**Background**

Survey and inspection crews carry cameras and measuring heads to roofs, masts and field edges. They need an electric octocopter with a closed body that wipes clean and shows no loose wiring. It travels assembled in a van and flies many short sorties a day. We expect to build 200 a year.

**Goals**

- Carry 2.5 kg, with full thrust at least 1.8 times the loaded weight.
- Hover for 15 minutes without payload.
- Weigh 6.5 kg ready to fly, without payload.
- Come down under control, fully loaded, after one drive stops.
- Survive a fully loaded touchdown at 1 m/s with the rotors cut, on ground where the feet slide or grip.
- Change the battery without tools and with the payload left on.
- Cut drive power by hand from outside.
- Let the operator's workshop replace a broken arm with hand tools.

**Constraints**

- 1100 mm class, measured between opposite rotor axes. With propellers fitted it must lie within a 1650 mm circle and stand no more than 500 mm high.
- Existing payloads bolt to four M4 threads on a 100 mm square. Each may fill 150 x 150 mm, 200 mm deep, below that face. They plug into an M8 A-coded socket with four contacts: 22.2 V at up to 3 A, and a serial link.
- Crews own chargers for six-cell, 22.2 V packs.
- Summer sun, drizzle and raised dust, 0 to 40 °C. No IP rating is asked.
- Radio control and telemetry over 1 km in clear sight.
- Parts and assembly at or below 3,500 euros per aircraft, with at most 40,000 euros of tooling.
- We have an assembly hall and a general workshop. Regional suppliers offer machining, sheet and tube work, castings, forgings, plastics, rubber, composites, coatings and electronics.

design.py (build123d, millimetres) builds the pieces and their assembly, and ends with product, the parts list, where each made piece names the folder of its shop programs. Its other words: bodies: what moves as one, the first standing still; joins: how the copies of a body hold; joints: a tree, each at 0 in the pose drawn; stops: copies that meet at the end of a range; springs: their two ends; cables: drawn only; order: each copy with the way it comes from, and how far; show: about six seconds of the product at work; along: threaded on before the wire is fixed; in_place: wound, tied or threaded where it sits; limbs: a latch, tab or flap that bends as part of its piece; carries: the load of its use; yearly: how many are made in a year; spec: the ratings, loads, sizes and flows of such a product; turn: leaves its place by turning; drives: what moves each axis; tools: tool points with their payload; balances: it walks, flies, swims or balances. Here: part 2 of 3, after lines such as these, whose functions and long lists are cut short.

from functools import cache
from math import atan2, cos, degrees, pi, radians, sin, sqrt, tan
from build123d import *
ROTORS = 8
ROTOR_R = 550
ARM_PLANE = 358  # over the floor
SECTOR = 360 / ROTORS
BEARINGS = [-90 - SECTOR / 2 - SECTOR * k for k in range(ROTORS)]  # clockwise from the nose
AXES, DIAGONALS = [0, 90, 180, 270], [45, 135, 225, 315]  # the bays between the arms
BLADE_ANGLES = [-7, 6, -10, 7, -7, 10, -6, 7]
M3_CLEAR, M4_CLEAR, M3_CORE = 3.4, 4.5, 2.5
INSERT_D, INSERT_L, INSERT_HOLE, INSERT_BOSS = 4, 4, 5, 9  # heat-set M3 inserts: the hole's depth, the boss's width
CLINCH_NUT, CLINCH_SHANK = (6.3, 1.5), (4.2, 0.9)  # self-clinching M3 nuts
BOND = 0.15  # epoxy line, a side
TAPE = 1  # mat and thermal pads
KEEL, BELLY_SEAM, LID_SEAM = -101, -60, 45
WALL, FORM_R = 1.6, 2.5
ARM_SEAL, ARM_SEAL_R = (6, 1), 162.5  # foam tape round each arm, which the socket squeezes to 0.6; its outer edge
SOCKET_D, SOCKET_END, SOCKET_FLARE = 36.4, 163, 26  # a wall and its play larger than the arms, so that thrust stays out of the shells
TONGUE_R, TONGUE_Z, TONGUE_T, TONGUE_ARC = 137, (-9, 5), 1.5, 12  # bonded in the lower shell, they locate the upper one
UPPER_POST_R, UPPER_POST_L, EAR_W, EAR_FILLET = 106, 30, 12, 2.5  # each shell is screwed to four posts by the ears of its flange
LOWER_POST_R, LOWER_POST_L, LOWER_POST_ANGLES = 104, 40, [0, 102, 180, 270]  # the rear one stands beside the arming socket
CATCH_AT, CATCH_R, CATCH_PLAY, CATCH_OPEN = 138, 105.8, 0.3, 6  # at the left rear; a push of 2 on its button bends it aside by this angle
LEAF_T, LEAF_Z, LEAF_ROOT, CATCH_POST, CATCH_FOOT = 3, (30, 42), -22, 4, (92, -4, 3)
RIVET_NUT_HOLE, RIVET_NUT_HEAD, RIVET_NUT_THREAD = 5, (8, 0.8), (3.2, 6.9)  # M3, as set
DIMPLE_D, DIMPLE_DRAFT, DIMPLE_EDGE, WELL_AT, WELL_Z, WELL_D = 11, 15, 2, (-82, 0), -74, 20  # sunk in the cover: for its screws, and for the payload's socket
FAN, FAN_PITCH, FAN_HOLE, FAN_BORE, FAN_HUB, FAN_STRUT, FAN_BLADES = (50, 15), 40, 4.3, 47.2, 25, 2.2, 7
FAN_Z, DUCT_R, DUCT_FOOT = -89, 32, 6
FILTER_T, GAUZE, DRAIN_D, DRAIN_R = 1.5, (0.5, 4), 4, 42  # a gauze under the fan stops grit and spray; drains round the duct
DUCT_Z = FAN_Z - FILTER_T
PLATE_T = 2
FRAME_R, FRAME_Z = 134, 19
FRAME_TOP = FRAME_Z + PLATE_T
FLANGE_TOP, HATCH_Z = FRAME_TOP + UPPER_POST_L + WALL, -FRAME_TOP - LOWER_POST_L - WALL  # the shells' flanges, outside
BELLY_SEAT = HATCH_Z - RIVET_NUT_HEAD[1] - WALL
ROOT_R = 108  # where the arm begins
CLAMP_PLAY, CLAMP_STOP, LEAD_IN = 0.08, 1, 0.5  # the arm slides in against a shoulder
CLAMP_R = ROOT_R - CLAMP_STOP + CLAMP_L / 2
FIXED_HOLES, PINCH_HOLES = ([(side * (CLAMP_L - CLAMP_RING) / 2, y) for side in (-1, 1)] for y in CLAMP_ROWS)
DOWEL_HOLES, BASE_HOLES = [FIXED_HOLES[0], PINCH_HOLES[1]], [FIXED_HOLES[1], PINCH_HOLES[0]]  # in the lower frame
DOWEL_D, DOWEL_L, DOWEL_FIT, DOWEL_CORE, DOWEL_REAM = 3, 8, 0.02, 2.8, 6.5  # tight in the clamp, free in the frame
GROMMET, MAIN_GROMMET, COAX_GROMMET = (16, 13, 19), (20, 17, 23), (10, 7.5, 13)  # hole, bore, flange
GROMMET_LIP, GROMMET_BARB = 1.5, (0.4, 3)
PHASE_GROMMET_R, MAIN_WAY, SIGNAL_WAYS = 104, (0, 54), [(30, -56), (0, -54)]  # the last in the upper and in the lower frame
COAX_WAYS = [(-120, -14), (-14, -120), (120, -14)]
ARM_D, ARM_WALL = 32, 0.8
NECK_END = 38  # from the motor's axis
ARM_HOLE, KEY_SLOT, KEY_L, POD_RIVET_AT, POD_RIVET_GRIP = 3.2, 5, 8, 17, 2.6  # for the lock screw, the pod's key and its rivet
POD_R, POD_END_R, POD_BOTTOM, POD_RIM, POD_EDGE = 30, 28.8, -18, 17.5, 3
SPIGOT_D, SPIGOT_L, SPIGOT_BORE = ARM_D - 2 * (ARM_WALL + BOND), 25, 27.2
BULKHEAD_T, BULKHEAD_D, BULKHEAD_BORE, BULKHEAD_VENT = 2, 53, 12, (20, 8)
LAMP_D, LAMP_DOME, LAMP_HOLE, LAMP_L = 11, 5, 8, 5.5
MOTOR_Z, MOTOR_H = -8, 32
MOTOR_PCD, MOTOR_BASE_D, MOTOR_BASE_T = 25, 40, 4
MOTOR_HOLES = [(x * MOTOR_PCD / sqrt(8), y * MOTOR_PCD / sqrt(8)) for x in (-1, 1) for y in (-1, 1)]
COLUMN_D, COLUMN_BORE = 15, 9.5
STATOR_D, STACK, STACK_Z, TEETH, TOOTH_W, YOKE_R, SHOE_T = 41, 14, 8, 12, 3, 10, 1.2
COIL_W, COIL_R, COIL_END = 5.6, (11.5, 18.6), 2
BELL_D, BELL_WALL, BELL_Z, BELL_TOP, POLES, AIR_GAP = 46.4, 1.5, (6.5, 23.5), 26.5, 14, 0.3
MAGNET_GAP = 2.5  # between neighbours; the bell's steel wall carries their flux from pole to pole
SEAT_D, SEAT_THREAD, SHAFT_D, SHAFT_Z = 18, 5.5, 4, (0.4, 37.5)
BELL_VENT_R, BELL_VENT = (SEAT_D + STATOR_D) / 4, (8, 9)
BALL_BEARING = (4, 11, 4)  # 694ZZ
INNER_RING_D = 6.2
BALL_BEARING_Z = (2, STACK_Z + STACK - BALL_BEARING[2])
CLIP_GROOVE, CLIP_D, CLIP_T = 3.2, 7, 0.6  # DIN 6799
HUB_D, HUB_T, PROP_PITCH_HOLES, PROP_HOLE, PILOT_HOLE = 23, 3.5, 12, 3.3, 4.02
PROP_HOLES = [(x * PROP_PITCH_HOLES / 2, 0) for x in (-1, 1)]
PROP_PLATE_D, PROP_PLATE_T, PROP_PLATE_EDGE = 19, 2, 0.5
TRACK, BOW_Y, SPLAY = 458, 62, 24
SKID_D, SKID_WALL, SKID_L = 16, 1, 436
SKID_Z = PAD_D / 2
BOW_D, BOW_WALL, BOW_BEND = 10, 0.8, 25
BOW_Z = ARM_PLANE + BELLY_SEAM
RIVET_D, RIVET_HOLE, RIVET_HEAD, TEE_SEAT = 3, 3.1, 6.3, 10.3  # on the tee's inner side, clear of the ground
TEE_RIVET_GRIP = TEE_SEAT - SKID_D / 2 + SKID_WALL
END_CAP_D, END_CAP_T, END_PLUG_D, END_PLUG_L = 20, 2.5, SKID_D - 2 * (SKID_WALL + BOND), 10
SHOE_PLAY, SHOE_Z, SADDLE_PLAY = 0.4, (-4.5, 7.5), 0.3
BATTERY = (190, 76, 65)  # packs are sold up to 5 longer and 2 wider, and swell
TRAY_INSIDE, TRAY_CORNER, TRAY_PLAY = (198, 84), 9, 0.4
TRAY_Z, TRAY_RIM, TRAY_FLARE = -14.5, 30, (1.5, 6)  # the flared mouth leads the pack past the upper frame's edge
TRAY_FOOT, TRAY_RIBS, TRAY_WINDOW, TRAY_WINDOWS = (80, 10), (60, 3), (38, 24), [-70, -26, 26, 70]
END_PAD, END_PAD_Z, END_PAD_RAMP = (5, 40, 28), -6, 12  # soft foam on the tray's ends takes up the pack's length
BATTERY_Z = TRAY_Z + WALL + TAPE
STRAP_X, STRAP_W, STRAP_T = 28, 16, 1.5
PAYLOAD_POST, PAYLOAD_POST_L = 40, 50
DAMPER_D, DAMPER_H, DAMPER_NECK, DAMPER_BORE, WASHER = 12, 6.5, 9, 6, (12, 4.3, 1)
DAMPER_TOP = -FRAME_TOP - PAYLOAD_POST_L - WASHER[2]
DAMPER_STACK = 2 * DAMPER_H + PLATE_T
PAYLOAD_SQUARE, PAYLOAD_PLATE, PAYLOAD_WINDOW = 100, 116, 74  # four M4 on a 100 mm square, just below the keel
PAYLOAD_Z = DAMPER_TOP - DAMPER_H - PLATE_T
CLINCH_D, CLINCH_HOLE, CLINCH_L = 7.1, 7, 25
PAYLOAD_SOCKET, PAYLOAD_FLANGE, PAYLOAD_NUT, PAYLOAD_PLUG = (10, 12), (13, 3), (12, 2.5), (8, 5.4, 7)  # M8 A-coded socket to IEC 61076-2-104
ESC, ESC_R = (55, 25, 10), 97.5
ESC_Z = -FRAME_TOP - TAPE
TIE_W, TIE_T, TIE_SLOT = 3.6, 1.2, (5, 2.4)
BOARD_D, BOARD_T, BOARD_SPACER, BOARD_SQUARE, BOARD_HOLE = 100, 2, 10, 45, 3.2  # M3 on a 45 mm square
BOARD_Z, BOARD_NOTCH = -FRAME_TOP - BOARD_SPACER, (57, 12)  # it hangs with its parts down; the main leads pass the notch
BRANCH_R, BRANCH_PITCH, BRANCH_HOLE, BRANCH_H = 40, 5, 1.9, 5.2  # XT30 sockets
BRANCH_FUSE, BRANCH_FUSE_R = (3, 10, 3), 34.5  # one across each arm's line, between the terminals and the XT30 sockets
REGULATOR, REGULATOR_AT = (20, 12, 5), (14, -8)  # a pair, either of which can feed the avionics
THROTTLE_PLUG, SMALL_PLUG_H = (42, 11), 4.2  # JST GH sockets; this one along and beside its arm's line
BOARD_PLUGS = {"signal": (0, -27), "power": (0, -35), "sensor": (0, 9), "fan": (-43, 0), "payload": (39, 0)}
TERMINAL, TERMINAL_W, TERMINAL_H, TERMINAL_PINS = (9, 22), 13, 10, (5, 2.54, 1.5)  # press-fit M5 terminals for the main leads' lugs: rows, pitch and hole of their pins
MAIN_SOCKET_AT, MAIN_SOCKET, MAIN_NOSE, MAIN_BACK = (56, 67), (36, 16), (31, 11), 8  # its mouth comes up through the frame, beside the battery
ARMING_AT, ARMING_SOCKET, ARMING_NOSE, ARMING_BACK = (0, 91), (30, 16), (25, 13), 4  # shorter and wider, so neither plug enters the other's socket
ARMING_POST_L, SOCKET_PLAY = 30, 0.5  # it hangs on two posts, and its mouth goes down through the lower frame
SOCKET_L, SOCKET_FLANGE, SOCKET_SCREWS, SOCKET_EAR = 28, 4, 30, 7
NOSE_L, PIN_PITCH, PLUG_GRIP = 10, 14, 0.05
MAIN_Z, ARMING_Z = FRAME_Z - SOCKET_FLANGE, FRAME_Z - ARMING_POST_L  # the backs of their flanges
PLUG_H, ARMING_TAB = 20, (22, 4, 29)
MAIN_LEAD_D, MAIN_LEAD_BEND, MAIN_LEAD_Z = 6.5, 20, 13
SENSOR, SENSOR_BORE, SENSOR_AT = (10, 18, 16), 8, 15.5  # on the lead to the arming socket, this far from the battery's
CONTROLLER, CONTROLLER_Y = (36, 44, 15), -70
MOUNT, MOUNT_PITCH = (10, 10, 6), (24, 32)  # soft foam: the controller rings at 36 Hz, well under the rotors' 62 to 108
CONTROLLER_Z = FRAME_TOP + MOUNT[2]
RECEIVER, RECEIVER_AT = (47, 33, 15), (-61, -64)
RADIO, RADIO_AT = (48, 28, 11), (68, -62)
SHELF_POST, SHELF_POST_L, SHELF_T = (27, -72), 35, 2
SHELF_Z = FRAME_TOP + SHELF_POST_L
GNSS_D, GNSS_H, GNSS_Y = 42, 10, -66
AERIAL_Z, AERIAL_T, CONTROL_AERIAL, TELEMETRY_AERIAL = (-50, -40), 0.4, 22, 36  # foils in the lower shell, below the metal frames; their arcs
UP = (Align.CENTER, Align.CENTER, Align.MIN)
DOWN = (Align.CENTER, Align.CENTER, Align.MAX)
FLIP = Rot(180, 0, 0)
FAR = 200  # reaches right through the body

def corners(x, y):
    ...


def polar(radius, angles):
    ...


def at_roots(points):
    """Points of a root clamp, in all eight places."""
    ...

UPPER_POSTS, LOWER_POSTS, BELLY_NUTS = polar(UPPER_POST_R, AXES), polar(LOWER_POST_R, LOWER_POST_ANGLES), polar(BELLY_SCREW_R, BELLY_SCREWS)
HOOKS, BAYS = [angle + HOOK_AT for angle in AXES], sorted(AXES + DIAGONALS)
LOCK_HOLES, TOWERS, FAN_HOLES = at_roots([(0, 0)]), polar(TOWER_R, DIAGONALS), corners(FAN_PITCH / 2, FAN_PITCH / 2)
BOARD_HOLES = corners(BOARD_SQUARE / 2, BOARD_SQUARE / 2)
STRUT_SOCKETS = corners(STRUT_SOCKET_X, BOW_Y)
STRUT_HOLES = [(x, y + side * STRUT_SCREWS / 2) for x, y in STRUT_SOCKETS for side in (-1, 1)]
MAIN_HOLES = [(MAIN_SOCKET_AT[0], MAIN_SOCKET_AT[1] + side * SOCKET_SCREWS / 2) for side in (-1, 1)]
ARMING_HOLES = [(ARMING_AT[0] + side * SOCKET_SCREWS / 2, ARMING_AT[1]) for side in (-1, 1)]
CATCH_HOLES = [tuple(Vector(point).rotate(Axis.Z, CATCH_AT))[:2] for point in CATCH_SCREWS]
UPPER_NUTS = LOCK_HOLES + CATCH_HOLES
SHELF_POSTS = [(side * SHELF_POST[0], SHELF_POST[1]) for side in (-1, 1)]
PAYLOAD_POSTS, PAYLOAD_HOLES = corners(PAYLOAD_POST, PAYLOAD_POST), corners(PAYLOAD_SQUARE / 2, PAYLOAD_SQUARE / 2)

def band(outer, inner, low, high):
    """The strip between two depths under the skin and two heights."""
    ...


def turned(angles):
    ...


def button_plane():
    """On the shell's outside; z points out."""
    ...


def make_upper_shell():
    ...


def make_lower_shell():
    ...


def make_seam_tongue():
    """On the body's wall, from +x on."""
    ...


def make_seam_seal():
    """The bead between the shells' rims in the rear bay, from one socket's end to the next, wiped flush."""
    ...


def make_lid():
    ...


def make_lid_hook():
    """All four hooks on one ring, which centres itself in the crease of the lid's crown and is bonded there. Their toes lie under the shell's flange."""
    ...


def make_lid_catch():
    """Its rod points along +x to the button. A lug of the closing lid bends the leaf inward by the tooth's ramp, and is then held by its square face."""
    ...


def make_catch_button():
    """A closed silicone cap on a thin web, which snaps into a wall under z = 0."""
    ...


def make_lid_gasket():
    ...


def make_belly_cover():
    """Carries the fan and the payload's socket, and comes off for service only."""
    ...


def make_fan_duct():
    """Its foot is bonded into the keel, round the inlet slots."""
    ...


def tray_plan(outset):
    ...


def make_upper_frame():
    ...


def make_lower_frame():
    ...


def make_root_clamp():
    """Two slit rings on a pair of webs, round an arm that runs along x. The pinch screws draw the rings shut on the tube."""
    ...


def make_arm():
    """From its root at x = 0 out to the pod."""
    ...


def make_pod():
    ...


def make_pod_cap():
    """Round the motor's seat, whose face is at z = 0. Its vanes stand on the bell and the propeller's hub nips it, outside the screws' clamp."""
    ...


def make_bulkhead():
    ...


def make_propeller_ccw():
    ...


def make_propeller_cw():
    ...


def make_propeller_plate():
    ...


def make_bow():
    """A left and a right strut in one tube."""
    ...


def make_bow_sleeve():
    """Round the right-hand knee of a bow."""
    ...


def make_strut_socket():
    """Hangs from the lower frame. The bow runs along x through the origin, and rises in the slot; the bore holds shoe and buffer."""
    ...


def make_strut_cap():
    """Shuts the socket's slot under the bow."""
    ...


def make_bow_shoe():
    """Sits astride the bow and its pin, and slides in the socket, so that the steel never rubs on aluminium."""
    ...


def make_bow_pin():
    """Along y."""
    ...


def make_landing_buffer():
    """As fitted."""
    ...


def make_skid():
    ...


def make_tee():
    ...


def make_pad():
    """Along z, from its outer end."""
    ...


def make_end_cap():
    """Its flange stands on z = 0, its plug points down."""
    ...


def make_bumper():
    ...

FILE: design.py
# ======== Battery tray, payload plate, shelf and board

def make_battery_tray():
    """A well with its floor's underside at z = 0. It stands on the lower frame, and the upper frame holds it sideways."""
    (flare, mouth), rim, foot, (rib_pitch, ribs) = TRAY_FLARE, TRAY_RIM - TRAY_Z, TRAY_Z + FRAME_Z, TRAY_RIBS
    slot = (TRAY_INSIDE[1] - BATTERY[1]) / 2 + 1
    with BuildPart() as tray:
        for outset, floor, mode in ((WALL, 0, Mode.ADD), (0, WALL, Mode.SUBTRACT)):
            extrude(Pos(0, 0, floor) * tray_plan(outset), amount=rim - mouth - floor, mode=mode)
            loft([Pos(0, 0, rim - mouth) * tray_plan(outset), Pos(0, 0, rim) * tray_plan(outset + flare)], mode=mode)
        with BuildSketch():
            with Locations(*corners(*TRAY_FOOT)):
                Circle(INSERT_BOSS / 2)
            with GridLocations(rib_pitch, 0, ribs, 1):
                Rectangle(WALL, BATTERY[1])
        extrude(amount=-foot)
        with Locations(*[(x, y, -foot) for x, y in corners(*TRAY_FOOT)]):
            Cylinder(INSERT_D / 2, INSERT_HOLE, align=UP, mode=Mode.SUBTRACT)
        with BuildSketch(Plane.XZ):
            with Locations(*[(x, (rim - mouth) / 2) for x in TRAY_WINDOWS]):
                RectangleRounded(*TRAY_WINDOW, 5)
        extrude(amount=FAR, both=True, mode=Mode.SUBTRACT)
        with BuildSketch():
            with Locations(*corners(STRAP_X, TRAY_INSIDE[1] / 2 - slot / 2)):
                Rectangle(STRAP_W + 4, slot)
        extrude(amount=WALL, mode=Mode.SUBTRACT)
    return tray.part


def make_battery_mat():
    with BuildPart() as mat:
        with BuildSketch():
            RectangleRounded(BATTERY[0], BATTERY[1] - 2 * STRAP_T, TRAY_CORNER)
        extrude(amount=TAPE)
    return mat.part


def make_battery_pad():
    """On a wall at x = 0, with a ramp that leads the pack in."""
    thick, wide, high = END_PAD
    with BuildPart() as pad:
        with BuildSketch(Plane.XZ):
            Polygon((0, 0), (0, high), (-1, high), (-thick, high - END_PAD_RAMP), (-thick, 0), align=None)
        extrude(amount=wide / 2, both=True)
    return pad.part


def make_payload_plate():
    with BuildPart() as plate:
        with BuildSketch():
            RectangleRounded(PAYLOAD_PLATE, PAYLOAD_PLATE, 8)
            RectangleRounded(PAYLOAD_WINDOW, PAYLOAD_WINDOW, 16, mode=Mode.SUBTRACT)
            with Locations(*PAYLOAD_POSTS):
                Circle(DAMPER_NECK / 2, mode=Mode.SUBTRACT)
            with Locations(*PAYLOAD_HOLES):
                Circle(CLINCH_HOLE / 2, mode=Mode.SUBTRACT)
        extrude(amount=PLATE_T)
    return plate.part


def make_shelf():
    with BuildPart() as shelf:
        with BuildSketch() as plan:
            with Locations((0, GNSS_Y)):
                Circle(GNSS_D / 2)
            with Locations((0, SHELF_POST[1])):
                SlotCenterToCenter(2 * SHELF_POST[0], 11)
            fillet(plan.vertices().filter_by(lambda v: 1 < abs(v.X) <= GNSS_D / 2 and v.Y < GNSS_Y - 0.1), 3)
            with Locations(*SHELF_POSTS):
                Circle(M3_CLEAR / 2, mode=Mode.SUBTRACT)
        extrude(amount=SHELF_T)
    return shelf.part


def make_power_board():
    rows, pitch, hole = TERMINAL_PINS
    with BuildPart() as board:
        with BuildSketch():
            Circle(BOARD_D / 2)
            with Locations((0, BOARD_NOTCH[0])):
                Circle(BOARD_NOTCH[1], mode=Mode.SUBTRACT)
            with Locations(*BOARD_HOLES):
                Circle(BOARD_HOLE / 2, mode=Mode.SUBTRACT)
            with Locations(TERMINAL, (-TERMINAL[0], TERMINAL[1])), GridLocations(pitch, pitch, rows, rows):
                Circle(hole / 2, mode=Mode.SUBTRACT)
            with PolarLocations(BRANCH_R, ROTORS, BEARINGS[0]), GridLocations(0, BRANCH_PITCH, 1, 2):
                Circle(BRANCH_HOLE / 2, mode=Mode.SUBTRACT)
        extrude(amount=BOARD_T)
    return board.part


# ======== The bought motor, part by part

def make_motor_base():
    with BuildPart() as base:
        with BuildSketch():
            Circle(MOTOR_BASE_D / 2)
            with PolarLocations(MOTOR_BASE_D / 2, 3, -90, 270):
                Circle(7, mode=Mode.SUBTRACT)  # air ways; the leads leave by the fourth side
            with Locations(*MOTOR_HOLES):
                Circle(1.5, mode=Mode.SUBTRACT)
        extrude(amount=MOTOR_BASE_T)
        Cylinder(COLUMN_D / 2, STACK_Z + STACK, align=UP)
        Cylinder(COLUMN_BORE / 2, 3 * MOTOR_H, mode=Mode.SUBTRACT)
        Cylinder(BALL_BEARING[1] / 2, BALL_BEARING_Z[0] + BALL_BEARING[2], align=UP, mode=Mode.SUBTRACT)
        with Locations((0, 0, BALL_BEARING_Z[1])):
            Cylinder(BALL_BEARING[1] / 2, MOTOR_H, align=UP, mode=Mode.SUBTRACT)
    return base.part


def make_motor_stator():
    with BuildPart() as stator:
        with BuildSketch(Plane.XY.offset(STACK_Z)):
            Circle(STATOR_D / 2)
            Circle(STATOR_D / 2 - SHOE_T, mode=Mode.SUBTRACT)
            with PolarLocations(STATOR_D / 2, TEETH, 180 / TEETH):
                Rectangle(4 * SHOE_T, 2, mode=Mode.SUBTRACT)  # slot openings
            with PolarLocations(0, TEETH):
                Rectangle(STATOR_D / 2 - SHOE_T / 2, TOOTH_W, align=(Align.MIN, Align.CENTER))
            Circle(YOKE_R)
            Circle(COLUMN_D / 2, mode=Mode.SUBTRACT)
        extrude(amount=STACK)
    return stator.part


def make_motor_windings():
    with BuildPart() as coil:
        with BuildSketch(Plane.YZ.offset(COIL_R[0])):
            with Locations((0, STACK_Z + STACK / 2)):
                RectangleRounded(COIL_W, STACK + 2 * COIL_END, 1.8)
                Rectangle(TOOTH_W, STACK, mode=Mode.SUBTRACT)
        extrude(amount=COIL_R[1] - COIL_R[0])
    with BuildPart() as windings:
        with PolarLocations(0, TEETH):
            add(coil.part)
        with BuildSketch(Plane.XY.offset(STACK_Z - COIL_END - 1)):  # the links from coil to coil
            Circle(COIL_R[0] + 2)
            Circle(YOKE_R, mode=Mode.SUBTRACT)
        extrude(amount=1.5)
    return windings.part


def make_motor_magnet_ring():
    with BuildPart() as ring:
        with BuildSketch(Plane.XY.offset(STACK_Z)):
            Circle(BELL_D / 2 - BELL_WALL / 2)
            Circle(STATOR_D / 2 + AIR_GAP, mode=Mode.SUBTRACT)
            with PolarLocations(STATOR_D / 2, POLES):
                Rectangle(BELL_D - STATOR_D, MAGNET_GAP, mode=Mode.SUBTRACT)
        extrude(amount=STACK)
        with BuildSketch(Plane.XY.offset(BELL_Z[0])):
            Circle(BELL_D / 2)
            Circle(BELL_D / 2 - BELL_WALL, mode=Mode.SUBTRACT)
        extrude(amount=BELL_Z[1] - BELL_Z[0])
    return ring.part


def make_motor_cover():
    under, hub = BELL_TOP - 1.5, STACK_Z + STACK
    with BuildPart() as cover:
        with BuildSketch(Plane.XZ):
            Polygon((SHAFT_D / 2, hub), (INNER_RING_D / 2 - 0.3, hub), (INNER_RING_D / 2 - 0.3, under), (STATOR_D / 2, under), (STATOR_D / 2, BELL_Z[1]), (BELL_D / 2, BELL_Z[1]),
                    (BELL_D / 2, BELL_TOP - 1), (BELL_D / 2 - 1, BELL_TOP), (SEAT_D / 2, BELL_TOP), (SEAT_D / 2, MOTOR_H), (SHAFT_D / 2, MOTOR_H), align=None)
        revolve(axis=Axis.Z)
        with BuildSketch(Plane.XY.offset(under)):
            with PolarLocations(BELL_VENT_R, 6, 30):
                RectangleRounded(*BELL_VENT, 2.5)
        extrude(amount=BELL_TOP - under, mode=Mode.SUBTRACT)
        with Locations((0, 0, MOTOR_H)), Locations(*PROP_HOLES):
            Cylinder(1.5, SEAT_THREAD, align=DOWN, mode=Mode.SUBTRACT)
    return cover.part


def make_motor_shaft():
    with BuildPart() as shaft:
        with Locations((0, 0, SHAFT_Z[0])):
            Cylinder(SHAFT_D / 2, SHAFT_Z[1] - SHAFT_Z[0], align=UP)
        chamfer(shaft.edges().filter_by(GeomType.CIRCLE), 0.3)
        with BuildSketch(Plane.XY.offset(BALL_BEARING_Z[0])):
            Circle(SHAFT_D)
            Circle(CLIP_GROOVE / 2, mode=Mode.SUBTRACT)
        extrude(amount=-CLIP_T - 0.05, mode=Mode.SUBTRACT)
    return shaft.part


def make_motor_clip():
    with BuildPart() as clip:
        with BuildSketch(Plane.XY.offset(BALL_BEARING_Z[0])):
            Circle(CLIP_D / 2 - 0.5)
            Circle(CLIP_GROOVE / 2, mode=Mode.SUBTRACT)
            Rectangle(CLIP_D, CLIP_GROOVE - 0.5, align=(Align.MIN, Align.CENTER), mode=Mode.SUBTRACT)
        extrude(amount=-CLIP_T)
    return clip.part


def ring(outside, bore, height):
    with BuildPart() as part:
        Cylinder(outside / 2, height, align=UP)
        Cylinder(bore / 2, 3 * height, mode=Mode.SUBTRACT)
    return part.part


def make_bearing_outer_ring():
    return ring(BALL_BEARING[1], INNER_RING_D + 0.1, BALL_BEARING[2])


def make_bearing_inner_ring():
    return ring(INNER_RING_D, BALL_BEARING[0], BALL_BEARING[2])


# ======== Other bought units

def case(size, corner=3, edge=1):
    with BuildPart() as part:
        with BuildSketch():
            RectangleRounded(size[0], size[1], corner)
        extrude(amount=size[2])
        chamfer(part.edges().group_by(Axis.Z)[-1], edge)
    return part.part


def make_battery():
    with BuildPart() as battery:
        Box(*BATTERY, align=UP)
        fillet(battery.edges(), 3)
    return battery.part


def make_battery_strap():
    """Round the battery, its mat and the tray's floor, whose underside is at z = 0."""
    high = WALL + TAPE + BATTERY[2]
    with BuildPart() as strap:
        with BuildSketch(Plane.YZ):
            with Locations((0, high / 2)):
                RectangleRounded(BATTERY[1] + 2 * STRAP_T, high + 2 * STRAP_T, 3)
                RectangleRounded(BATTERY[1], high, 3 - STRAP_T, mode=Mode.SUBTRACT)
        extrude(amount=STRAP_W / 2, both=True)
    return strap.part


def make_speed_controller():
    with BuildPart() as esc:
        add(case(ESC))
        with Locations((0, 0, ESC[2])), GridLocations(ESC[0] / 3.5, 4, 2, 5):
            Box(9, 1.6, 2, mode=Mode.SUBTRACT)  # ribs of its heat sink
    return esc.part


def make_thermal_pad():
    with BuildPart() as pad:
        Box(ESC[0] - 4, ESC[1] - 3, TAPE, align=UP)
    return pad.part


def make_cable_tie():
    """Round a speed controller and its frame, whose far face is at z = 0."""
    high = PLATE_T + TAPE + ESC[2]
    with BuildPart() as tie:
        with BuildSketch(Plane.YZ):
            with Locations((0, high / 2)):
                RectangleRounded(ESC[1] + 2 * TIE_T, high + 2 * TIE_T, TIE_T + 0.5)
                RectangleRounded(ESC[1], high, 0.5, mode=Mode.SUBTRACT)
        extrude(amount=TIE_W / 2, both=True)
        with Locations((0, 0, high)):
            Box(6.2, 6.4, 4.6, align=UP)
    return tie.part


def make_grommet(hole, bore, flange):
    """Snaps down into a frame that stands on z = 0."""
    (barb, nose), stem = GROMMET_BARB, (hole - 0.1) / 2
    with BuildPart() as grommet:
        with BuildSketch(Plane.XZ) as half:
            Polygon((bore / 2, -nose), (stem - barb, -nose), (hole / 2 + barb, 0), (stem, 0), (stem, PLATE_T), (flange / 2, PLATE_T),
                    (flange / 2, PLATE_T + GROMMET_LIP), (bore / 2, PLATE_T + GROMMET_LIP), align=None)
            fillet(half.vertices().group_by(Axis.Y)[-1], GROMMET_LIP * 0.8)
        revolve(axis=Axis.Z)
        with Locations((0, 0, PLATE_T)), PolarLocations(0, 3, 0, 180):
            Box(flange, 1, PLATE_T + nose, align=DOWN, mode=Mode.SUBTRACT)
    return grommet.part


def make_lamp():
    with BuildPart() as lamp:
        Cylinder(LAMP_D / 2, LAMP_DOME, align=DOWN)
        fillet(lamp.edges().group_by(Axis.Z)[0], LAMP_DOME - 1)
        Cylinder(LAMP_HOLE / 2 - BOND, LAMP_L, align=UP)
    return lamp.part


def make_branch_fuse():
    with BuildPart() as fuse:
        Box(*BRANCH_FUSE, align=UP)
    return fuse.part


def make_regulator():
    return case(REGULATOR, corner=1, edge=0.5)


def make_flight_controller():
    return case(CONTROLLER, edge=2)


def make_controller_mount():
    with BuildPart() as mount:
        Box(*MOUNT, align=UP)
    return mount.part


def make_receiver():
    return case(RECEIVER)


def make_telemetry_radio():
    return case(RADIO)


def make_satellite_receiver():
    with BuildPart() as puck:
        Cylinder(GNSS_D / 2, GNSS_H, align=UP)
        fillet(puck.edges().group_by(Axis.Z)[-1], GNSS_H / 2)
    return puck.part


def make_aerial(arc):
    """A foil on the lower shell's wall, either side of +x."""
    with BuildPart() as aerial:
        with BuildSketch(Plane.XZ.rotated((0, 0, -arc / 2))):
            add(band(WALL, WALL + AERIAL_T, *AERIAL_Z))
        revolve(axis=Axis.Z, revolution_arc=arc)
    return aerial.part


def make_current_sensor():
    """Hangs from z = 0, with the main lead through it along x."""
    with BuildPart() as sensor:
        Box(*SENSOR, align=DOWN)
        fillet(sensor.edges().filter_by(Axis.X).group_by(Axis.Z)[0], 6)
        with Locations((0, 0, MAIN_LEAD_Z - FRAME_Z)):
            Cylinder(SENSOR_BORE / 2, 2 * SENSOR[0], rotation=(0, 90, 0), mode=Mode.SUBTRACT)
    return sensor.part


def keyed_nose(length, width):
    with BuildSketch() as nose:
        Rectangle(length, width)
        chamfer(nose.vertices().group_by(Axis.X)[0], 3)
    return nose.sketch


def power_socket(body, nose, back, screw_hole):
    """Its flange stands on z = 0, its mouth looks up."""
    with BuildPart() as socket:
        with BuildSketch(Plane.XY.offset(-back)):
            RectangleRounded(*body, 3)
        extrude(amount=SOCKET_L)
        with BuildSketch():
            RectangleRounded(2 * SOCKET_EAR, SOCKET_SCREWS + SOCKET_EAR, 4)
            with GridLocations(0, SOCKET_SCREWS, 1, 2):
                Circle(screw_hole / 2, mode=Mode.SUBTRACT)
        extrude(amount=SOCKET_FLANGE)
        with BuildSketch(Plane.XY.offset(SOCKET_L - back)):
            add(keyed_nose(*nose))
        extrude(amount=-NOSE_L, mode=Mode.SUBTRACT)
    return socket.part


def power_plug(body, nose):
    """Its shoulder stands on z = 0, its nose points down."""
    with BuildPart() as plug:
        with BuildSketch():
            RectangleRounded(*body, 3)
        extrude(amount=PLUG_H)
        with BuildSketch():
            add(keyed_nose(nose[0], nose[1] + PLUG_GRIP))
        extrude(amount=LEAD_IN - NOSE_L)
        chamfer(plug.edges().group_by(Axis.Z)[0], 0.6)
        with BuildSketch(Plane.YZ):
            with Locations((0, PLUG_H * 0.6)), GridLocations(body[1], 4, 2, 3):
                Circle(1)  # grip
        extrude(amount=body[0], both=True, mode=Mode.SUBTRACT)
    return plug.part


def make_main_socket():
    return power_socket(MAIN_SOCKET, MAIN_NOSE, MAIN_BACK, 3)  # M3 brass nuts are moulded into its flange


def make_battery_plug():
    return power_plug(MAIN_SOCKET, MAIN_NOSE)


def make_arming_socket():
    return power_socket(ARMING_SOCKET, ARMING_NOSE, ARMING_BACK, M3_CLEAR)


def make_arming_plug():
    wide, thick, long = ARMING_TAB
    with BuildPart() as plug:
        add(power_plug(ARMING_SOCKET, ARMING_NOSE))
        with BuildSketch(Plane.XZ):
            with Locations((0, PLUG_H - 7)):
                RectangleRounded(wide, long + 7, 7, align=(Align.CENTER, Align.MIN))
            with Locations((0, PLUG_H + long - wide / 2)):
                Circle(wide / 2 - thick, mode=Mode.SUBTRACT)
        extrude(amount=thick / 2, both=True)
    return plug.part


def make_payload_socket():
    """Its flange stands on z = 0, and the plug comes from above. The contacts are left out"""
    (thread, tail), (flange, high), (plug, core, deep) = PAYLOAD_SOCKET, PAYLOAD_FLANGE, PAYLOAD_PLUG
    with BuildPart() as socket:
        Cylinder(thread / 2, tail, align=DOWN)
        Cylinder(flange / 2, high, align=UP)
        with BuildSketch(Plane.XY.offset(high)):
            Circle(plug / 2)
            Circle(core / 2, mode=Mode.SUBTRACT)
        extrude(amount=-deep, mode=Mode.SUBTRACT)
    return socket.part


def make_payload_socket_nut():
    with BuildPart() as nut:
        with BuildSketch():
            RegularPolygon(PAYLOAD_NUT[0] / 2, 6, major_radius=False)
            Circle(PAYLOAD_SOCKET[0] / 2, mode=Mode.SUBTRACT)
        extrude(amount=PAYLOAD_NUT[1])
    return nut.part


def make_payload_damper():
    """One of a pair; its neck goes half through the plate."""
    with BuildPart() as damper:
        Cylinder(DAMPER_D / 2, DAMPER_H, align=UP)
        Cylinder(DAMPER_NECK / 2, PLATE_T / 2, align=DOWN)
        Cylinder(DAMPER_BORE / 2, 3 * DAMPER_H, mode=Mode.SUBTRACT)
    return damper.part


def make_fan_frame():
    """Its inlet stands on z = 0, and it blows upward past the motor's struts."""
    side, depth = FAN
    with BuildPart() as frame:
        with BuildSketch():
            RectangleRounded(side, side, 4)
            Circle(FAN_BORE / 2, mode=Mode.SUBTRACT)
            with Locations(*FAN_HOLES):
                Circle(FAN_HOLE / 2, mode=Mode.SUBTRACT)
        extrude(amount=depth)
        with BuildSketch(Plane.XY.offset(depth)):
            Circle(FAN_HUB / 2)
            with PolarLocations(0, 3, 180):
                Rectangle((FAN_BORE + side) / 4, 3.8, align=(Align.MIN, Align.CENTER))
        extrude(amount=-FAN_STRUT)
    return frame.part


def make_fan_filter():
    """A frame with a stainless gauze"""
    wire, pitch = GAUZE
    with BuildPart() as screen:
        with BuildSketch():
            RectangleRounded(FAN[0], FAN[0], 4)
            Circle(FAN_BORE / 2, mode=Mode.SUBTRACT)
            with Locations(*FAN_HOLES):
                Circle(M3_CLEAR / 2, mode=Mode.SUBTRACT)
        extrude(amount=FILTER_T)
        with BuildSketch():
            with Locations(*turned(AXES[:2])), GridLocations(pitch, 0, int(FAN_BORE / pitch), 1):
                Rectangle(wire, FAN[0])
            Circle(FAN_BORE / 2 + wire, mode=Mode.INTERSECT)
        extrude(amount=wire)
    return screen.part


def make_fan_rotor():
    low, high, tip = 0.5, FAN[1] - FAN_STRUT - 0.4, FAN_BORE / 2 - 0.7
    with BuildPart() as blade:
        for radius, lean in ((FAN_HUB / 2 - 2, 55), (tip + 1, 35)):
            with BuildSketch(Plane.YZ.offset(radius)):
                with Locations((0, (low + high) / 2)):
                    Rectangle((high - low - 2) / sin(radians(lean)), 1, rotation=-lean)
        loft()
        Cylinder(tip, high, align=UP, mode=Mode.INTERSECT)
    with BuildPart() as rotor:
        with Locations((0, 0, low)):
            Cylinder(FAN_HUB / 2, high - low, align=UP)
        with PolarLocations(0, FAN_BLADES):
            add(blade.part)
    return rotor.part


# ======== Standard parts

def screw(d, length, head_d, head_h, key, domed):
    with BuildPart() as part:
        with BuildSketch(Plane.XZ):
            with BuildLine():
                if domed:
                    top = RadiusArc((head_d / 2, 0.08 * d), (0.62 * key, head_h), -0.8 * d)
                else:
                    top = Line((head_d / 2, 0.9 * head_h), (0.45 * head_d, head_h))
                Polyline(top @ 1, (0, head_h), (0, -length), (0.38 * d, -length), (d / 2, 0.12 * d - length), (d / 2, 0), (head_d / 2, 0), top @ 0)
            make_face()
        revolve(axis=Axis.Z)
        with BuildSketch(Plane.XY.offset(head_h)):
            RegularPolygon(key / 2, 6, major_radius=False)
        extrude(amount=-0.55 * head_h, mode=Mode.SUBTRACT)
    return part.part


@cache
def make_button_screw(d, length):  # ISO 7380
    return screw(d, length, 1.9 * d, 0.55 * d, {3: 2, 4: 2.5}[d], True)


@cache
def make_cap_screw(d, length):  # ISO 4762
    return screw(d, length, {3: 5.5, 4: 7}[d], d, {3: 2.5, 4: 3}[d], False)


def make_dowel():  # ISO 2338
    with BuildPart() as dowel:
        Cylinder(DOWEL_D / 2, DOWEL_L, align=UP)
        chamfer(dowel.edges().filter_by(GeomType.CIRCLE), 0.3)
    return dowel.part


@cache
def make_insert():
    with BuildPart() as insert:
        Cylinder(INSERT_D / 2, INSERT_L, align=DOWN)
        Cylinder(1.5, INSERT_L, align=DOWN, mode=Mode.SUBTRACT)
    return insert.part


def make_clinch_nut():
    """Its body stands on the sheet, at z = 0."""
    with BuildPart() as nut:
        Cylinder(CLINCH_NUT[0] / 2, CLINCH_NUT[1], align=UP)
        Cylinder(CLINCH_SHANK[0] / 2, CLINCH_SHANK[1], align=DOWN)
        Cylinder(1.5, CLINCH_NUT[0], mode=Mode.SUBTRACT)
    return nut.part


def make_rivet_nut():
    """As set in a wall that lies under z = 0."""
    (head_d, head_t), (neck, end), body = RIVET_NUT_HEAD, RIVET_NUT_THREAD, RIVET_NUT_HOLE / 2 - 0.05
    with BuildPart() as nut:
        with BuildSketch(Plane.XZ):
            Polygon((1.85, head_t), (1.85, -neck), (1.5, -neck), (1.5, -end), (body - 0.4, -end), (body, 0.4 - end), (body, -neck),
                    (3.3, 0.4 - neck), (3.3, -WALL - 0.1), (body, -WALL - 0.05), (body, 0), (head_d / 2, 0), (head_d / 2, head_t), align=None)
        revolve(axis=Axis.Z)
    return nut.part


def make_standoff(d, length, flats, depth):
    with BuildPart() as standoff:
        with BuildSketch():
            RegularPolygon(flats / 2, 6, major_radius=False)
        extrude(amount=length)
        with Locations((0, 0, 0), (0, 0, length - depth)):
            Cylinder(d / 2, depth, align=UP, mode=Mode.SUBTRACT)
    return standoff.part


def make_blind_rivet(grip):
    with BuildPart() as rivet:
        with BuildSketch(Plane.XZ):
            Polygon((1, 1.3), (1, -grip - 2.4), (1.6, -grip - 2.4), (2.15, -grip - 0.6), (2, -grip), (RIVET_D / 2, -grip),
                    (RIVET_D / 2, 0), (RIVET_HEAD / 2, 0), (RIVET_HEAD / 2, 0.45), (2, 1.1), align=None)
        revolve(axis=Axis.Z)
    return rivet.part


# ======== Places

CORE = Pos(0, 0, ARM_PLANE)
ARMS = [CORE * Rot(0, 0, bearing) for bearing in BEARINGS]
PODS = [arm * Pos(ROTOR_R, 0, 0) for arm in ARMS]
MOTORS = [pod * Pos(0, 0, MOTOR_Z) for pod in PODS]
BELLS = [motor * Rot(0, 0, 90 + angle) for motor, angle in zip(MOTORS, BLADE_ANGLES)]
HUBS = [bell * Pos(0, 0, MOTOR_H) for bell in BELLS]
BOWS = [Pos(0, side * BOW_Y, BOW_Z) for side in (-1, 1)]
SKIDS = [Pos(side * TRACK / 2, 0, SKID_Z) * Rot(0, 0, 90 + 90 * side) * Rot(0, SPLAY, 0) for side in (-1, 1)]
TEES = [Pos(0, side * BOW_Y, 0) * skid for side in (-1, 1) for skid in SKIDS]
SKID_ENDS = [Pos(skid.position) * Location((0, side * SKID_L / 2, 0), (-90 * side, 0, 0)) for skid in SKIDS for side in (-1, 1)]
BOARD = CORE * Location((0, 0, BOARD_Z), (0, 180, 0))
MAIN = CORE * Pos(*MAIN_SOCKET_AT, MAIN_Z)
ARMING = CORE * Pos(*ARMING_AT, ARMING_Z) * Rot(0, 0, 90) * FLIP
CATCH = CORE * Rot(0, 0, CATCH_AT)
LINK = Vector(MAIN_SOCKET_AT[0] - MAIN_SOCKET[0] / 2, MAIN_SOCKET_AT[1] + MAIN_SOCKET[1] / 4), Vector(ARMING_AT[0], ARMING_AT[1] - PIN_PITCH / 2)  # socket to socket
LINK_WAY = (LINK[1] - LINK[0]).normalized()
SENSOR_PLACE = CORE * Pos(LINK[0] + LINK_WAY * SENSOR_AT) * Location((0, 0, FRAME_Z), degrees(atan2(LINK_WAY.Y, LINK_WAY.X)))


def on_body(points, z):
    return [CORE * Pos(x, y, z) for x, y in points]


def under_body(points, z):
    return [place * FLIP for place in on_body(points, z)]


def copies(places, piece):
    return [place * piece for place in places]


if __name__ == "__main__":
    arm = make_arm()
    assembly = Compound(children=[
        CORE * make_upper_shell(),  # Upper shell-1
        CORE * make_lower_shell(),  # Lower shell-1
        *copies([CORE * turn for turn in turned(bay - TONGUE_ARC / 2 for bay in BAYS)], make_seam_tongue()),  # Seam tongue

        *copies([CORE * turn for turn in turned(BAYS)], make_seam_seal()),  # Seam seal
        *copies([place * Location((ARM_SEAL_R, 0, 0), (0, -90, 0)) for place in ARMS], ring(ARM_D + 2 * ARM_SEAL[1], ARM_D, ARM_SEAL[0])),  # Arm seal
        CORE * make_lid(),  # Lid-1
        CORE * make_lid_hook(),  # Lid hook-1
        CATCH * make_lid_catch(),  # Lid catch-1
        *copies(on_body(CATCH_HOLES, FRAME_TOP + CATCH_FOOT[2]), make_button_screw(3, 8)),  # Catch screw
        CORE * button_plane().location * make_catch_button(),  # Catch button-1
        CORE * make_lid_gasket(),  # Lid gasket-1
        CORE * make_belly_cover(),  # Belly cover-1
        *copies(on_body(UPPER_POSTS, FRAME_TOP), make_standoff(3, UPPER_POST_L, 5.5, 8)),  # Upper shell post
        *copies(under_body(UPPER_POSTS, FRAME_Z) + on_body(UPPER_POSTS, FLANGE_TOP), make_button_screw(3, 8)),  # Upper shell screw
        *copies(under_body(LOWER_POSTS, -FRAME_TOP), make_standoff(3, LOWER_POST_L, 5.5, 8)),  # Lower shell post
        *copies(on_body(LOWER_POSTS, -FRAME_Z) + under_body(LOWER_POSTS, HATCH_Z), make_button_screw(3, 8)),  # Lower shell screw
        *copies(under_body(BELLY_NUTS, HATCH_Z), make_rivet_nut()),  # Belly nut
        *copies(under_body(BELLY_NUTS, BELLY_SEAT), make_button_screw(3, 10)),  # Belly screw
        CORE * Pos(0, 0, FRAME_Z) * make_upper_frame(),  # Upper frame-1
        CORE * Pos(0, 0, -FRAME_TOP) * make_lower_frame(),  # Lower frame-1
        *copies(under_body(UPPER_NUTS, FRAME_Z), make_clinch_nut()),  # Clinch nut
        *copies([place * Pos(CLAMP_R, 0, 0) for place in ARMS], make_root_clamp()),  # Root clamp
        *copies(on_body(at_roots(DOWEL_HOLES), -FRAME_TOP), make_dowel()),  # Clamp dowel
        *copies(under_body(at_roots(BASE_HOLES), -FRAME_TOP) + on_body(at_roots(FIXED_HOLES), FRAME_TOP), make_button_screw(3, 8)),  # Clamp screw
        *copies(on_body(at_roots(PINCH_HOLES), FRAME_TOP), make_cap_screw(3, 30)),  # Pinch screw
        *copies(on_body(LOCK_HOLES, FRAME_TOP), make_button_screw(3, 8)),  # Lock screw
        *copies([place * Pos(ROOT_R, 0, 0) for place in ARMS[1:-1]], arm),  # Arm
        *copies([place * Pos(ROOT_R, 0, 0) for place in (ARMS[0], ARMS[-1])], arm),  # Nose arm
        *copies(PODS, make_pod()),  # Pod
        *copies([pod * Pos(-NECK_END - POD_RIVET_AT, 0, -ARM_D / 2) * FLIP for pod in PODS], make_blind_rivet(POD_RIVET_GRIP)),  # Pod rivet
        *copies([pod * Pos(0, 0, POD_BOTTOM) for pod in PODS], make_lamp()),  # Position lamp
        *copies([motor * Pos(x, y, -BULKHEAD_T) for motor in MOTORS for x, y in TOWERS], make_insert()),  # Pod insert
        *copies([motor * Pos(0, 0, -BULKHEAD_T) for motor in MOTORS], make_bulkhead()),  # Bulkhead
        *copies([motor * Pos(x, y, 0) for motor in MOTORS for x, y in TOWERS], make_button_screw(3, 6)),  # Bulkhead screw
        *copies([motor * Pos(x, y, -BULKHEAD_T) * FLIP for motor in MOTORS for x, y in MOTOR_HOLES], make_button_screw(3, 6)),  # Motor screw
        *copies(MOTORS, make_motor_base()),  # Motor base
        *copies(MOTORS, make_motor_stator()),  # Motor stator
        *copies(MOTORS, make_motor_windings()),  # Motor windings
        *copies([motor * Pos(0, 0, z) for motor in MOTORS for z in BALL_BEARING_Z], make_bearing_outer_ring()),  # Motor bearing outer ring
        *copies([motor * Pos(0, 0, z) for motor in MOTORS for z in BALL_BEARING_Z], make_bearing_inner_ring()),  # Motor bearing inner ring
        *copies(BELLS, make_motor_magnet_ring()),  # Motor magnet ring
        *copies(BELLS, make_motor_cover()),  # Motor cover
        *copies(BELLS, make_motor_shaft()),  # Motor shaft
        *copies(BELLS, make_motor_clip()),  # Motor clip
        *copies(HUBS, make_pod_cap()),  # Pod cap
        *copies(HUBS[0::2], make_propeller_ccw()),  # Propeller CCW
        *copies(HUBS[1::2], make_propeller_cw()),  # Propeller CW
        *copies([hub * Pos(0, 0, HUB_T) for hub in HUBS], make_propeller_plate()),  # Propeller plate
        *copies([hub * Pos(x, y, HUB_T + PROP_PLATE_T) for hub in HUBS for x, y in PROP_HOLES], make_button_screw(3, 10)),  # Propeller screw
        *copies(BOWS, make_bow()),  # Gear bow
        *copies([bow * Rot(0, 0, turn) for bow in BOWS for turn in (180, 0)], make_bow_sleeve()),  # Bow sleeve
        *copies(on_body(STRUT_SOCKETS, BELLY_SEAM), make_bow_pin()),  # Bow pin
        *copies(on_body(STRUT_SOCKETS, BELLY_SEAM), make_bow_shoe()),  # Bow shoe
        *copies(on_body(STRUT_SOCKETS, BELLY_SEAM + SHOE_Z[1]), make_landing_buffer()),  # Landing buffer
        *copies(on_body(STRUT_SOCKETS, BELLY_SEAM), make_strut_socket()),  # Strut socket
        *copies(under_body(STRUT_SOCKETS, BELLY_SEAM - BOW_D / 2), make_strut_cap()),  # Strut cap
        *copies(on_body(STRUT_HOLES, -FRAME_Z), make_button_screw(3, 8)),  # Strut socket screw
        *copies(under_body(STRUT_HOLES, BELLY_SEAM - BOW_D / 2 - PLATE_T), make_button_screw(3, 8)),  # Strut cap screw
        *copies(SKIDS, make_skid()),  # Skid
        *copies(TEES, make_tee()),  # Tee
        *copies([tee * Location((TEE_SEAT, 0, 0), (0, 90, 0)) for tee in TEES], make_blind_rivet(TEE_RIVET_GRIP)),  # Tee rivet
        *copies([end * FLIP for end in SKID_ENDS], make_pad()),  # Skid pad
        *copies(SKID_ENDS, make_end_cap()),  # End cap
        *copies([end * Pos(0, 0, END_CAP_T) for end in SKID_ENDS], make_bumper()),  # Bumper
        CORE * Pos(0, 0, TRAY_Z) * make_battery_tray(),  # Battery tray-1
        *copies(under_body(corners(*TRAY_FOOT), -FRAME_Z), make_insert()),  # Tray insert
        *copies(under_body(corners(*TRAY_FOOT), -FRAME_TOP), make_button_screw(3, 6)),  # Tray screw
        CORE * Pos(0, 0, TRAY_Z + WALL) * make_battery_mat(),  # Battery mat-1
        *copies([CORE * turn * Pos(TRAY_INSIDE[0] / 2, 0, END_PAD_Z) for turn in turned(AXES[::2])], make_battery_pad()),  # Battery pad
        CORE * Pos(0, 0, BATTERY_Z) * make_battery(),  # Battery-1
        *copies(on_body([(-STRAP_X, 0), (STRAP_X, 0)], TRAY_Z), make_battery_strap()),  # Battery strap
        *copies(under_body(PAYLOAD_POSTS, -FRAME_TOP), make_standoff(4, PAYLOAD_POST_L, 7, 10)),  # Payload post
        *copies(on_body(PAYLOAD_POSTS, -FRAME_Z), make_button_screw(4, 10)),  # Payload post screw
        *copies(on_body(PAYLOAD_POSTS, PAYLOAD_Z + PLATE_T) + under_body(PAYLOAD_POSTS, PAYLOAD_Z), make_payload_damper()),  # Payload damper
        *copies(under_body(PAYLOAD_POSTS, DAMPER_TOP), ring(DAMPER_BORE, WASHER[1], DAMPER_STACK)),  # Damper sleeve
        *copies(on_body(PAYLOAD_POSTS, DAMPER_TOP) + under_body(PAYLOAD_POSTS, DAMPER_TOP - DAMPER_STACK), ring(*WASHER)),  # Damper washer
        *copies(under_body(PAYLOAD_POSTS, DAMPER_TOP - DAMPER_STACK - WASHER[2]), make_button_screw(4, 25)),  # Damper screw
        CORE * Pos(0, 0, PAYLOAD_Z) * make_payload_plate(),  # Payload plate-1
        *copies(under_body(PAYLOAD_HOLES, PAYLOAD_Z + PLATE_T), ring(CLINCH_D, 4, CLINCH_L)),  # Payload standoff
        CORE * Pos(*WELL_AT, WELL_Z) * FLIP * make_payload_socket(),  # Payload socket-1
        CORE * Pos(*WELL_AT, WELL_Z + WALL) * make_payload_socket_nut(),  # Payload socket nut-1
        CORE * make_fan_duct(),  # Fan duct-1
        CORE * Pos(0, 0, DUCT_Z) * make_fan_filter(),  # Fan filter-1
        CORE * Pos(0, 0, FAN_Z) * make_fan_frame(),  # Fan frame-1
        CORE * Pos(0, 0, FAN_Z) * make_fan_rotor(),  # Fan rotor-1
        *copies(on_body(FAN_HOLES, DUCT_Z), make_insert()),  # Fan insert
        *copies(on_body(FAN_HOLES, FAN_Z + FAN[1]), make_button_screw(3, 20)),  # Fan screw
        MAIN * make_main_socket(),  # Main socket-1
        ARMING * make_arming_socket(),  # Arming socket-1
        *copies(on_body(MAIN_HOLES, FRAME_TOP), make_button_screw(3, 6)),  # Main socket screw
        *copies(under_body(ARMING_HOLES, FRAME_Z), make_standoff(3, ARMING_POST_L, 5.5, 8)),  # Arming post
        *copies(on_body(ARMING_HOLES, FRAME_TOP), make_button_screw(3, 8)),  # Arming post screw
        *copies(under_body(ARMING_HOLES, ARMING_Z - SOCKET_FLANGE), make_button_screw(3, 10)),  # Arming socket screw
        MAIN * Pos(0, 0, SOCKET_L - MAIN_BACK) * make_battery_plug(),  # Battery plug-1
        ARMING * Pos(0, 0, SOCKET_L - ARMING_BACK) * make_arming_plug(),  # Arming plug-1
        SENSOR_PLACE * make_current_sensor(),  # Current sensor-1
        *copies(on_body(polar(PHASE_GROMMET_R, DIAGONALS) + SIGNAL_WAYS[1:], -FRAME_TOP) + on_body(SIGNAL_WAYS[:1], FRAME_Z), make_grommet(*GROMMET)),  # Grommet
        CORE * Pos(*MAIN_WAY, -FRAME_TOP) * make_grommet(*MAIN_GROMMET),  # Main grommet-1
        *copies(on_body(COAX_WAYS, -FRAME_TOP) + on_body(COAX_WAYS, FRAME_Z), make_grommet(*COAX_GROMMET)),  # Aerial grommet
        *copies([place * Pos(ESC_R, 0, -FRAME_TOP) * FLIP for place in ARMS], make_thermal_pad()),  # Thermal pad
        *copies([place * Pos(ESC_R, 0, ESC_Z) * FLIP for place in ARMS], make_speed_controller()),  # Speed controller
        *copies([place * Pos(ESC_R, 0, -FRAME_Z) * FLIP for place in ARMS], make_cable_tie()),  # Cable tie
        *copies(on_body(BOARD_HOLES, BOARD_Z), ring(6, 3, BOARD_SPACER)),  # Board spacer
        BOARD * make_power_board(),  # Power board-1
        *copies([place * Pos(BRANCH_FUSE_R, 0, BOARD_Z - BOARD_T) * FLIP for place in ARMS], make_branch_fuse()),  # Branch fuse
        *copies(under_body([(side * REGULATOR_AT[0], REGULATOR_AT[1]) for side in (-1, 1)], BOARD_Z - BOARD_T), make_regulator()),  # Regulator
        *copies(on_body(BOARD_HOLES, -FRAME_Z) + under_body(BOARD_HOLES, BOARD_Z - BOARD_T), make_button_screw(3, 6)),  # Board screw
        *copies(on_body(SHELF_POSTS, FRAME_TOP), make_standoff(3, SHELF_POST_L, 5.5, 8)),  # Shelf post
        CORE * Pos(0, 0, SHELF_Z) * make_shelf(),  # Shelf-1
        *copies(under_body(SHELF_POSTS, FRAME_Z) + on_body(SHELF_POSTS, SHELF_Z + SHELF_T), make_button_screw(3, 8)),  # Shelf screw
        *copies(on_body([(x / 2, CONTROLLER_Y + y / 2) for x, y in corners(*MOUNT_PITCH)], FRAME_TOP), make_controller_mount()),  # Controller mount
        CORE * Pos(0, CONTROLLER_Y, CONTROLLER_Z) * make_flight_controller(),  # Flight controller-1
        CORE * Pos(*RECEIVER_AT, FRAME_TOP) * make_receiver(),  # Receiver-1
        CORE * Pos(*RADIO_AT, FRAME_TOP) * make_telemetry_radio(),  # Telemetry radio-1
        CORE * Pos(0, GNSS_Y, SHELF_Z + SHELF_T) * make_satellite_receiver(),  # Satellite receiver-1
        *copies([CORE * turn for turn in turned(AXES[2:])], make_aerial(CONTROL_AERIAL)),  # Control aerial
        CORE * make_aerial(TELEMETRY_AERIAL),  # Telemetry aerial-1
    ])


# ======== The product

def made(folder, material, finish):
    return {"folder": folder, "material": material, "finish": finish}


def bought(name, material, finish, grams, **more):
    return {"bought": name, "material": material, "finish": finish, "grams": grams, **more}


def tapped(d, holes, start, end, male=False):
    return [{"male": male, "d": d, "pitch": {3: 0.5, 4: 0.7, 10: 0.75}[d], "from": [x, y, start], "to": [x, y, end]} for x, y in holes]


def named(piece, count, first=1):
    return [f"{piece}-{n}" for n in range(first, first + count)]


def spot(place, x=0, y=0, z=0):
    return [round(v, 2) for v in (place * Pos(x, y, z)).position]


def toward(place, x, y, z):
    return [round(v, 5) for v in (place * Pos(x, y, z)).position - place.position]


def put(names, way, travel):
    return {"put": [names] if isinstance(names, str) else names, "from": list(way), "travel": travel}


def cable(d, colour, place, points, radius):
    """A lead along straight runs, with a bend of that radius at each corner."""
    points = [Vector(p) for p in points]
    ways = [(b - a).normalized() for a, b in zip(points, points[1:])]
    stations = [(points[0], ways[0])]
    for corner, before, after in zip(points[1:], ways, ways[1:]):
        half = radians(before.get_angle(after)) / 2
        stations.append((corner - before * radius * tan(half), before))
        if half > pi / 8:
            stations.append((corner + (after - before).normalized() * radius * (1 / cos(half) - 1), (before + after).normalized()))
        stations.append((corner + after * radius * tan(half), after))
    stations.append((points[-1], ways[-1]))
    apart = [s for s, before in zip(stations[:-1], [None] + stations) if not before or min((s[0] - before[0]).length, (s[0] - points[-1]).length) > 1.5]
    return {"d": d, "finish": f"{colour} silicone", "through": [["airframe", spot(place, *p), toward(place, *way)] for p, way in apart + stations[-1:]]}


def arm_leads(arm, side):
    """Motor and lamp down through a grommet to the speed controller, and that to the power board. All cross the bows above their stroke;
    the slack for the plugs lies in the arm, or in a loop beside the bow."""
    esc, esc_in, esc_out, parts, flank = ESC_Z - ESC[2], ESC_R - ESC[0] / 2, ESC_R + ESC[0] / 2, BOARD_Z - BOARD_T, ESC[1] / 2 * side
    low, neck, under_frame = MOTOR_Z + MOTOR_BASE_T / 2, ROTOR_R - NECK_END - SPIGOT_L, esc + 2.5
    leads = []
    for k, colour in ((-1, "black"), (0, "red"), (1, "blue")):
        y, root, socket = 3.2 * k * side, (10.1 + 3.1 * k) * side, esc_out - 12 + 5 * k
        down = Vector(PHASE_GROMMET_R + 3.2 * k, -1.8 * side).rotate(Axis.Z, side * SECTOR / 2)
        leads.append(cable(3, colour, arm, [(ROTOR_R - sqrt(MOTOR_BASE_D ** 2 / 4 - y * y), y, low), (neck, y, low), (SOCKET_END, root, 0), (down.X, root, 0),
                                            (down.X, down.Y, 0), (down.X, down.Y, under_frame), (socket, flank, under_frame)], 9))
    down, under, aside = Vector(PHASE_GROMMET_R, -4.6 * side).rotate(Axis.Z, side * SECTOR / 2), POD_BOTTOM + 4, 5 * side
    leads.append(cable(1.6, "white", arm, [(ROTOR_R - LAMP_HOLE / 2, 0, under), (ROTOR_R - 16, 0, under), (ROTOR_R - 26, aside, low - 4), (neck, aside, low - 4),
                                           (SOCKET_END, 9.5 * side, -5), (down.X, 9.5 * side, -5), (down.X, down.Y, -5), (down.X, down.Y, under_frame + 3),
                                           (esc_out - 12, flank, under_frame + 3)], 5))
    level, loop = parts - BRANCH_H / 2, esc - 9
    for colour, y in (("red", BRANCH_PITCH / 2), ("black", -BRANCH_PITCH / 2)):
        leads.append(cable(3, colour, arm, [(BRANCH_R + 3, y, level), (esc_in + 3, y, level), (esc_in + 10, y, loop), (esc_in + 22, y, loop), (esc_in + 22, y, esc)], 9))
    x, y = THROTTLE_PLUG[0], THROTTLE_PLUG[1] * side
    leads.append(cable(1.6, "white", arm, [(x, y, parts - SMALL_PLUG_H), (x, y, esc - 12), (x + 11, y, esc - 12), (esc_in - 7, 8 * side, esc + 4), (esc_in, 8 * side, esc + 4)], 5))
    return leads


def on_board(plug):
    """Where a socket of the board lies in the body."""
    return -BOARD_PLUGS[plug][0], BOARD_PLUGS[plug][1]


def power_leads():
    """Plus and minus keep close together, so that their fields cancel."""
    (way_x, way_y), beside, pins, lugs_z = MAIN_WAY, MAIN_LEAD_D / 2 + 0.2, ARMING_Z + ARMING_BACK, BOARD_Z - BOARD_T - TERMINAL_H
    (start, end), back = LINK, (ARMING_AT[0], ARMING_AT[1] + PIN_PITCH / 2)
    runs = [("red", [(start.X, start.Y, MAIN_LEAD_Z), (end.X, end.Y, MAIN_LEAD_Z), (end.X, end.Y, pins)])]
    for colour, side, first in (("red", -1, [(*back, pins), (*back, MAIN_LEAD_Z)]), ("black", 1, [(start.X, start.Y - MAIN_SOCKET[1] / 2, MAIN_LEAD_Z)])):
        x = way_x + side * beside
        runs.append((colour, [*first, (x, way_y, MAIN_LEAD_Z), (x, way_y, lugs_z), (side * TERMINAL[0], TERMINAL[1] + TERMINAL_W / 2, lugs_z)]))
    for colour, side in (("red", 1), ("black", -1)):
        x, y, z = 15 - BATTERY[0] / 2, MAIN_SOCKET_AT[1], MAIN_Z - MAIN_BACK + SOCKET_L + 7 + side * beside
        runs.append((colour, [(x, BATTERY[1] / 2, z), (x, y, z), (start.X, y, z)]))
    return [cable(MAIN_LEAD_D, colour, CORE, points, MAIN_LEAD_BEND) for colour, points in runs]


def small_leads():
    plugs, loop, side = BOARD_Z - BOARD_T - SMALL_PLUG_H, BOARD_Z - 19, CONTROLLER[0] / 2
    (upper_x, upper_y), (lower_x, lower_y), level = *SIGNAL_WAYS, CONTROLLER_Z + CONTROLLER[2] - 5
    sensor, way = LINK[0] + LINK_WAY * SENSOR_AT, (MAIN_WAY[0], MAIN_WAY[1] + 5)
    leads = [cable(3, "grey", CORE, [(side, upper_y + k, level), (upper_x, upper_y + k, level), (upper_x, upper_y + k, 6), (lower_x + k, lower_y + k / 2, -6),
                                     (lower_x + k, lower_y + k / 2, loop), (k, on_board(plug)[1], loop), (k, on_board(plug)[1], plugs)], 9) for plug, k in (("signal", 2), ("power", -2))]
    leads.append(cable(2, "grey", CORE, [(sensor.X, sensor.Y, FRAME_Z - SENSOR[2]), (sensor.X, sensor.Y, -8), (*way, -8), (*way, BOARD_Z - 3), (way[0], way[1] - 22, loop), (*on_board("sensor"), loop), (*on_board("sensor"), plugs)], 6))
    socket, outlet, fan = WELL_Z + PAYLOAD_SOCKET[1], on_board("payload"), FAN_Z + FAN[1] - FAN_STRUT
    leads.append(cable(3, "grey", CORE, [(*WELL_AT, socket), (*WELL_AT, loop - 3), (WELL_AT[0], 30, loop - 3), (outlet[0] - 12, 30, loop - 3), (*outlet, loop - 3), (*outlet, plugs - 3)], 9))
    for colour, k in (("red", 0.6), ("black", -0.6)):
        x, y = on_board("fan")
        leads.append(cable(1.2, colour, CORE, [(FAN[0] / 2, y + k, fan), (x + 25, y + k, fan), (x + 25, y + k, loop - 2), (x, y + k, loop - 2), (x, y + k, plugs)], 5))
    for sign, (x, _), (length, _, high) in ((-1, RECEIVER_AT, RECEIVER), (1, RADIO_AT, RADIO)):
        x -= sign * (length / 2 - 9)
        for colour, y, d in (("black", CONTROLLER_Y + 3.6, 1.2), ("red", CONTROLLER_Y + 4.8, 1.2), ("white", CONTROLLER_Y + 6.2, 1.6)):
            leads.append(cable(d, colour, CORE, [(sign * side, y, level + 2), (x, y, level + 9), (x, y, FRAME_TOP + high)], 7.5))
    front, puck = CONTROLLER_Y - CONTROLLER[1] / 2, SHELF_Z + SHELF_T + 2.5
    leads.append(cable(2, "grey", CORE, [(0, GNSS_Y - GNSS_D / 2, puck), (0, front - 6.2, puck), (0, front - 6.2, level), (0, front, level)], 6))
    (rx, ry), (tx, ty), over, foil = RECEIVER_AT, RADIO_AT, FRAME_TOP + 7, sum(AERIAL_Z) / 2
    starts = [[(rx - RECEIVER[0] / 2, ry + 10), (rx - 38, ry + 10)], [(rx + 17, ry - RECEIVER[1] / 2), (rx + 17, ry - 30)], [(tx + RADIO[0] / 2, ty + 9), (tx + 36, ty + 9)]]
    wall = band(WALL, WALL + AERIAL_T, foil, foil + 0.1).bounding_box().min.X
    for start, way in zip(starts, COAX_WAYS):
        feed = Vector(way).normalized() * wall
        leads.append(cable(1.4, "black", CORE, [*((x, y, over) for x, y in (*start, way)), (*way, foil), (feed.X, feed.Y, foil)], 4.5))
    return leads


ABOVE, BELOW = (0, 0, 1), (0, 0, -1)
EACH = range(1, ROTORS + 1)
ARM_NAMES = ["Nose arm-1", *named("Arm", ROTORS - 2), "Nose arm-2"]
PROP_NAMES = [f"Propeller {hand}-{n}" for n in range(1, ROTORS // 2 + 1) for hand in ("CCW", "CW")]
AERIAL_NAMES = [*named("Control aerial", 2), "Telemetry aerial-1"]
UPPER_NUT_NAMES = named("Clinch nut", len(UPPER_NUTS))
GEAR_NAMES = [*named("Gear bow", 2), *named("Skid", 2),
              *(name for piece in ("Bow sleeve", "Bow pin", "Bow shoe", "Tee", "Tee rivet", "Skid pad", "End cap", "Bumper") for name in named(piece, 4))]
LOWER_GROMMETS, UPPER_GROMMETS = [*named("Grommet", 5), "Main grommet-1", *named("Aerial grommet", 3)], ["Grommet-6", *named("Aerial grommet", 3, 4)]
MOTOR = "brushless outrunner motor 4114, 380 KV, 22.2 V 500 W, 22 A, magnets N42SH, shaft 4"
COOLING_FAN = "axial fan 50 x 50 x 15, 24 V 2 W, 21 m3/h"
OUTLET = "M8 A-coded panel socket, 4 contacts, 30 V 3 A, with its nut"
MOTOR_PEAK, MOTOR_RATED, MOTOR_RPM, THRUST = 0.55, 0.35, 6500, 24
LANDING, DRIFT = 900, 0.3
WHITE = "#f1f1f1 gloss paint"
SKIN, NYLON, ALUMINIUM, FILLED_NYLON, BOW_STEEL = "ASA", "PA12", "aluminium 6061-T6", "PA6-GF30", "alloy steel 42CrMo4"
SKID_ALLOY, TEE_ALLOY = "aluminium 7075-T6", "aluminium A356"
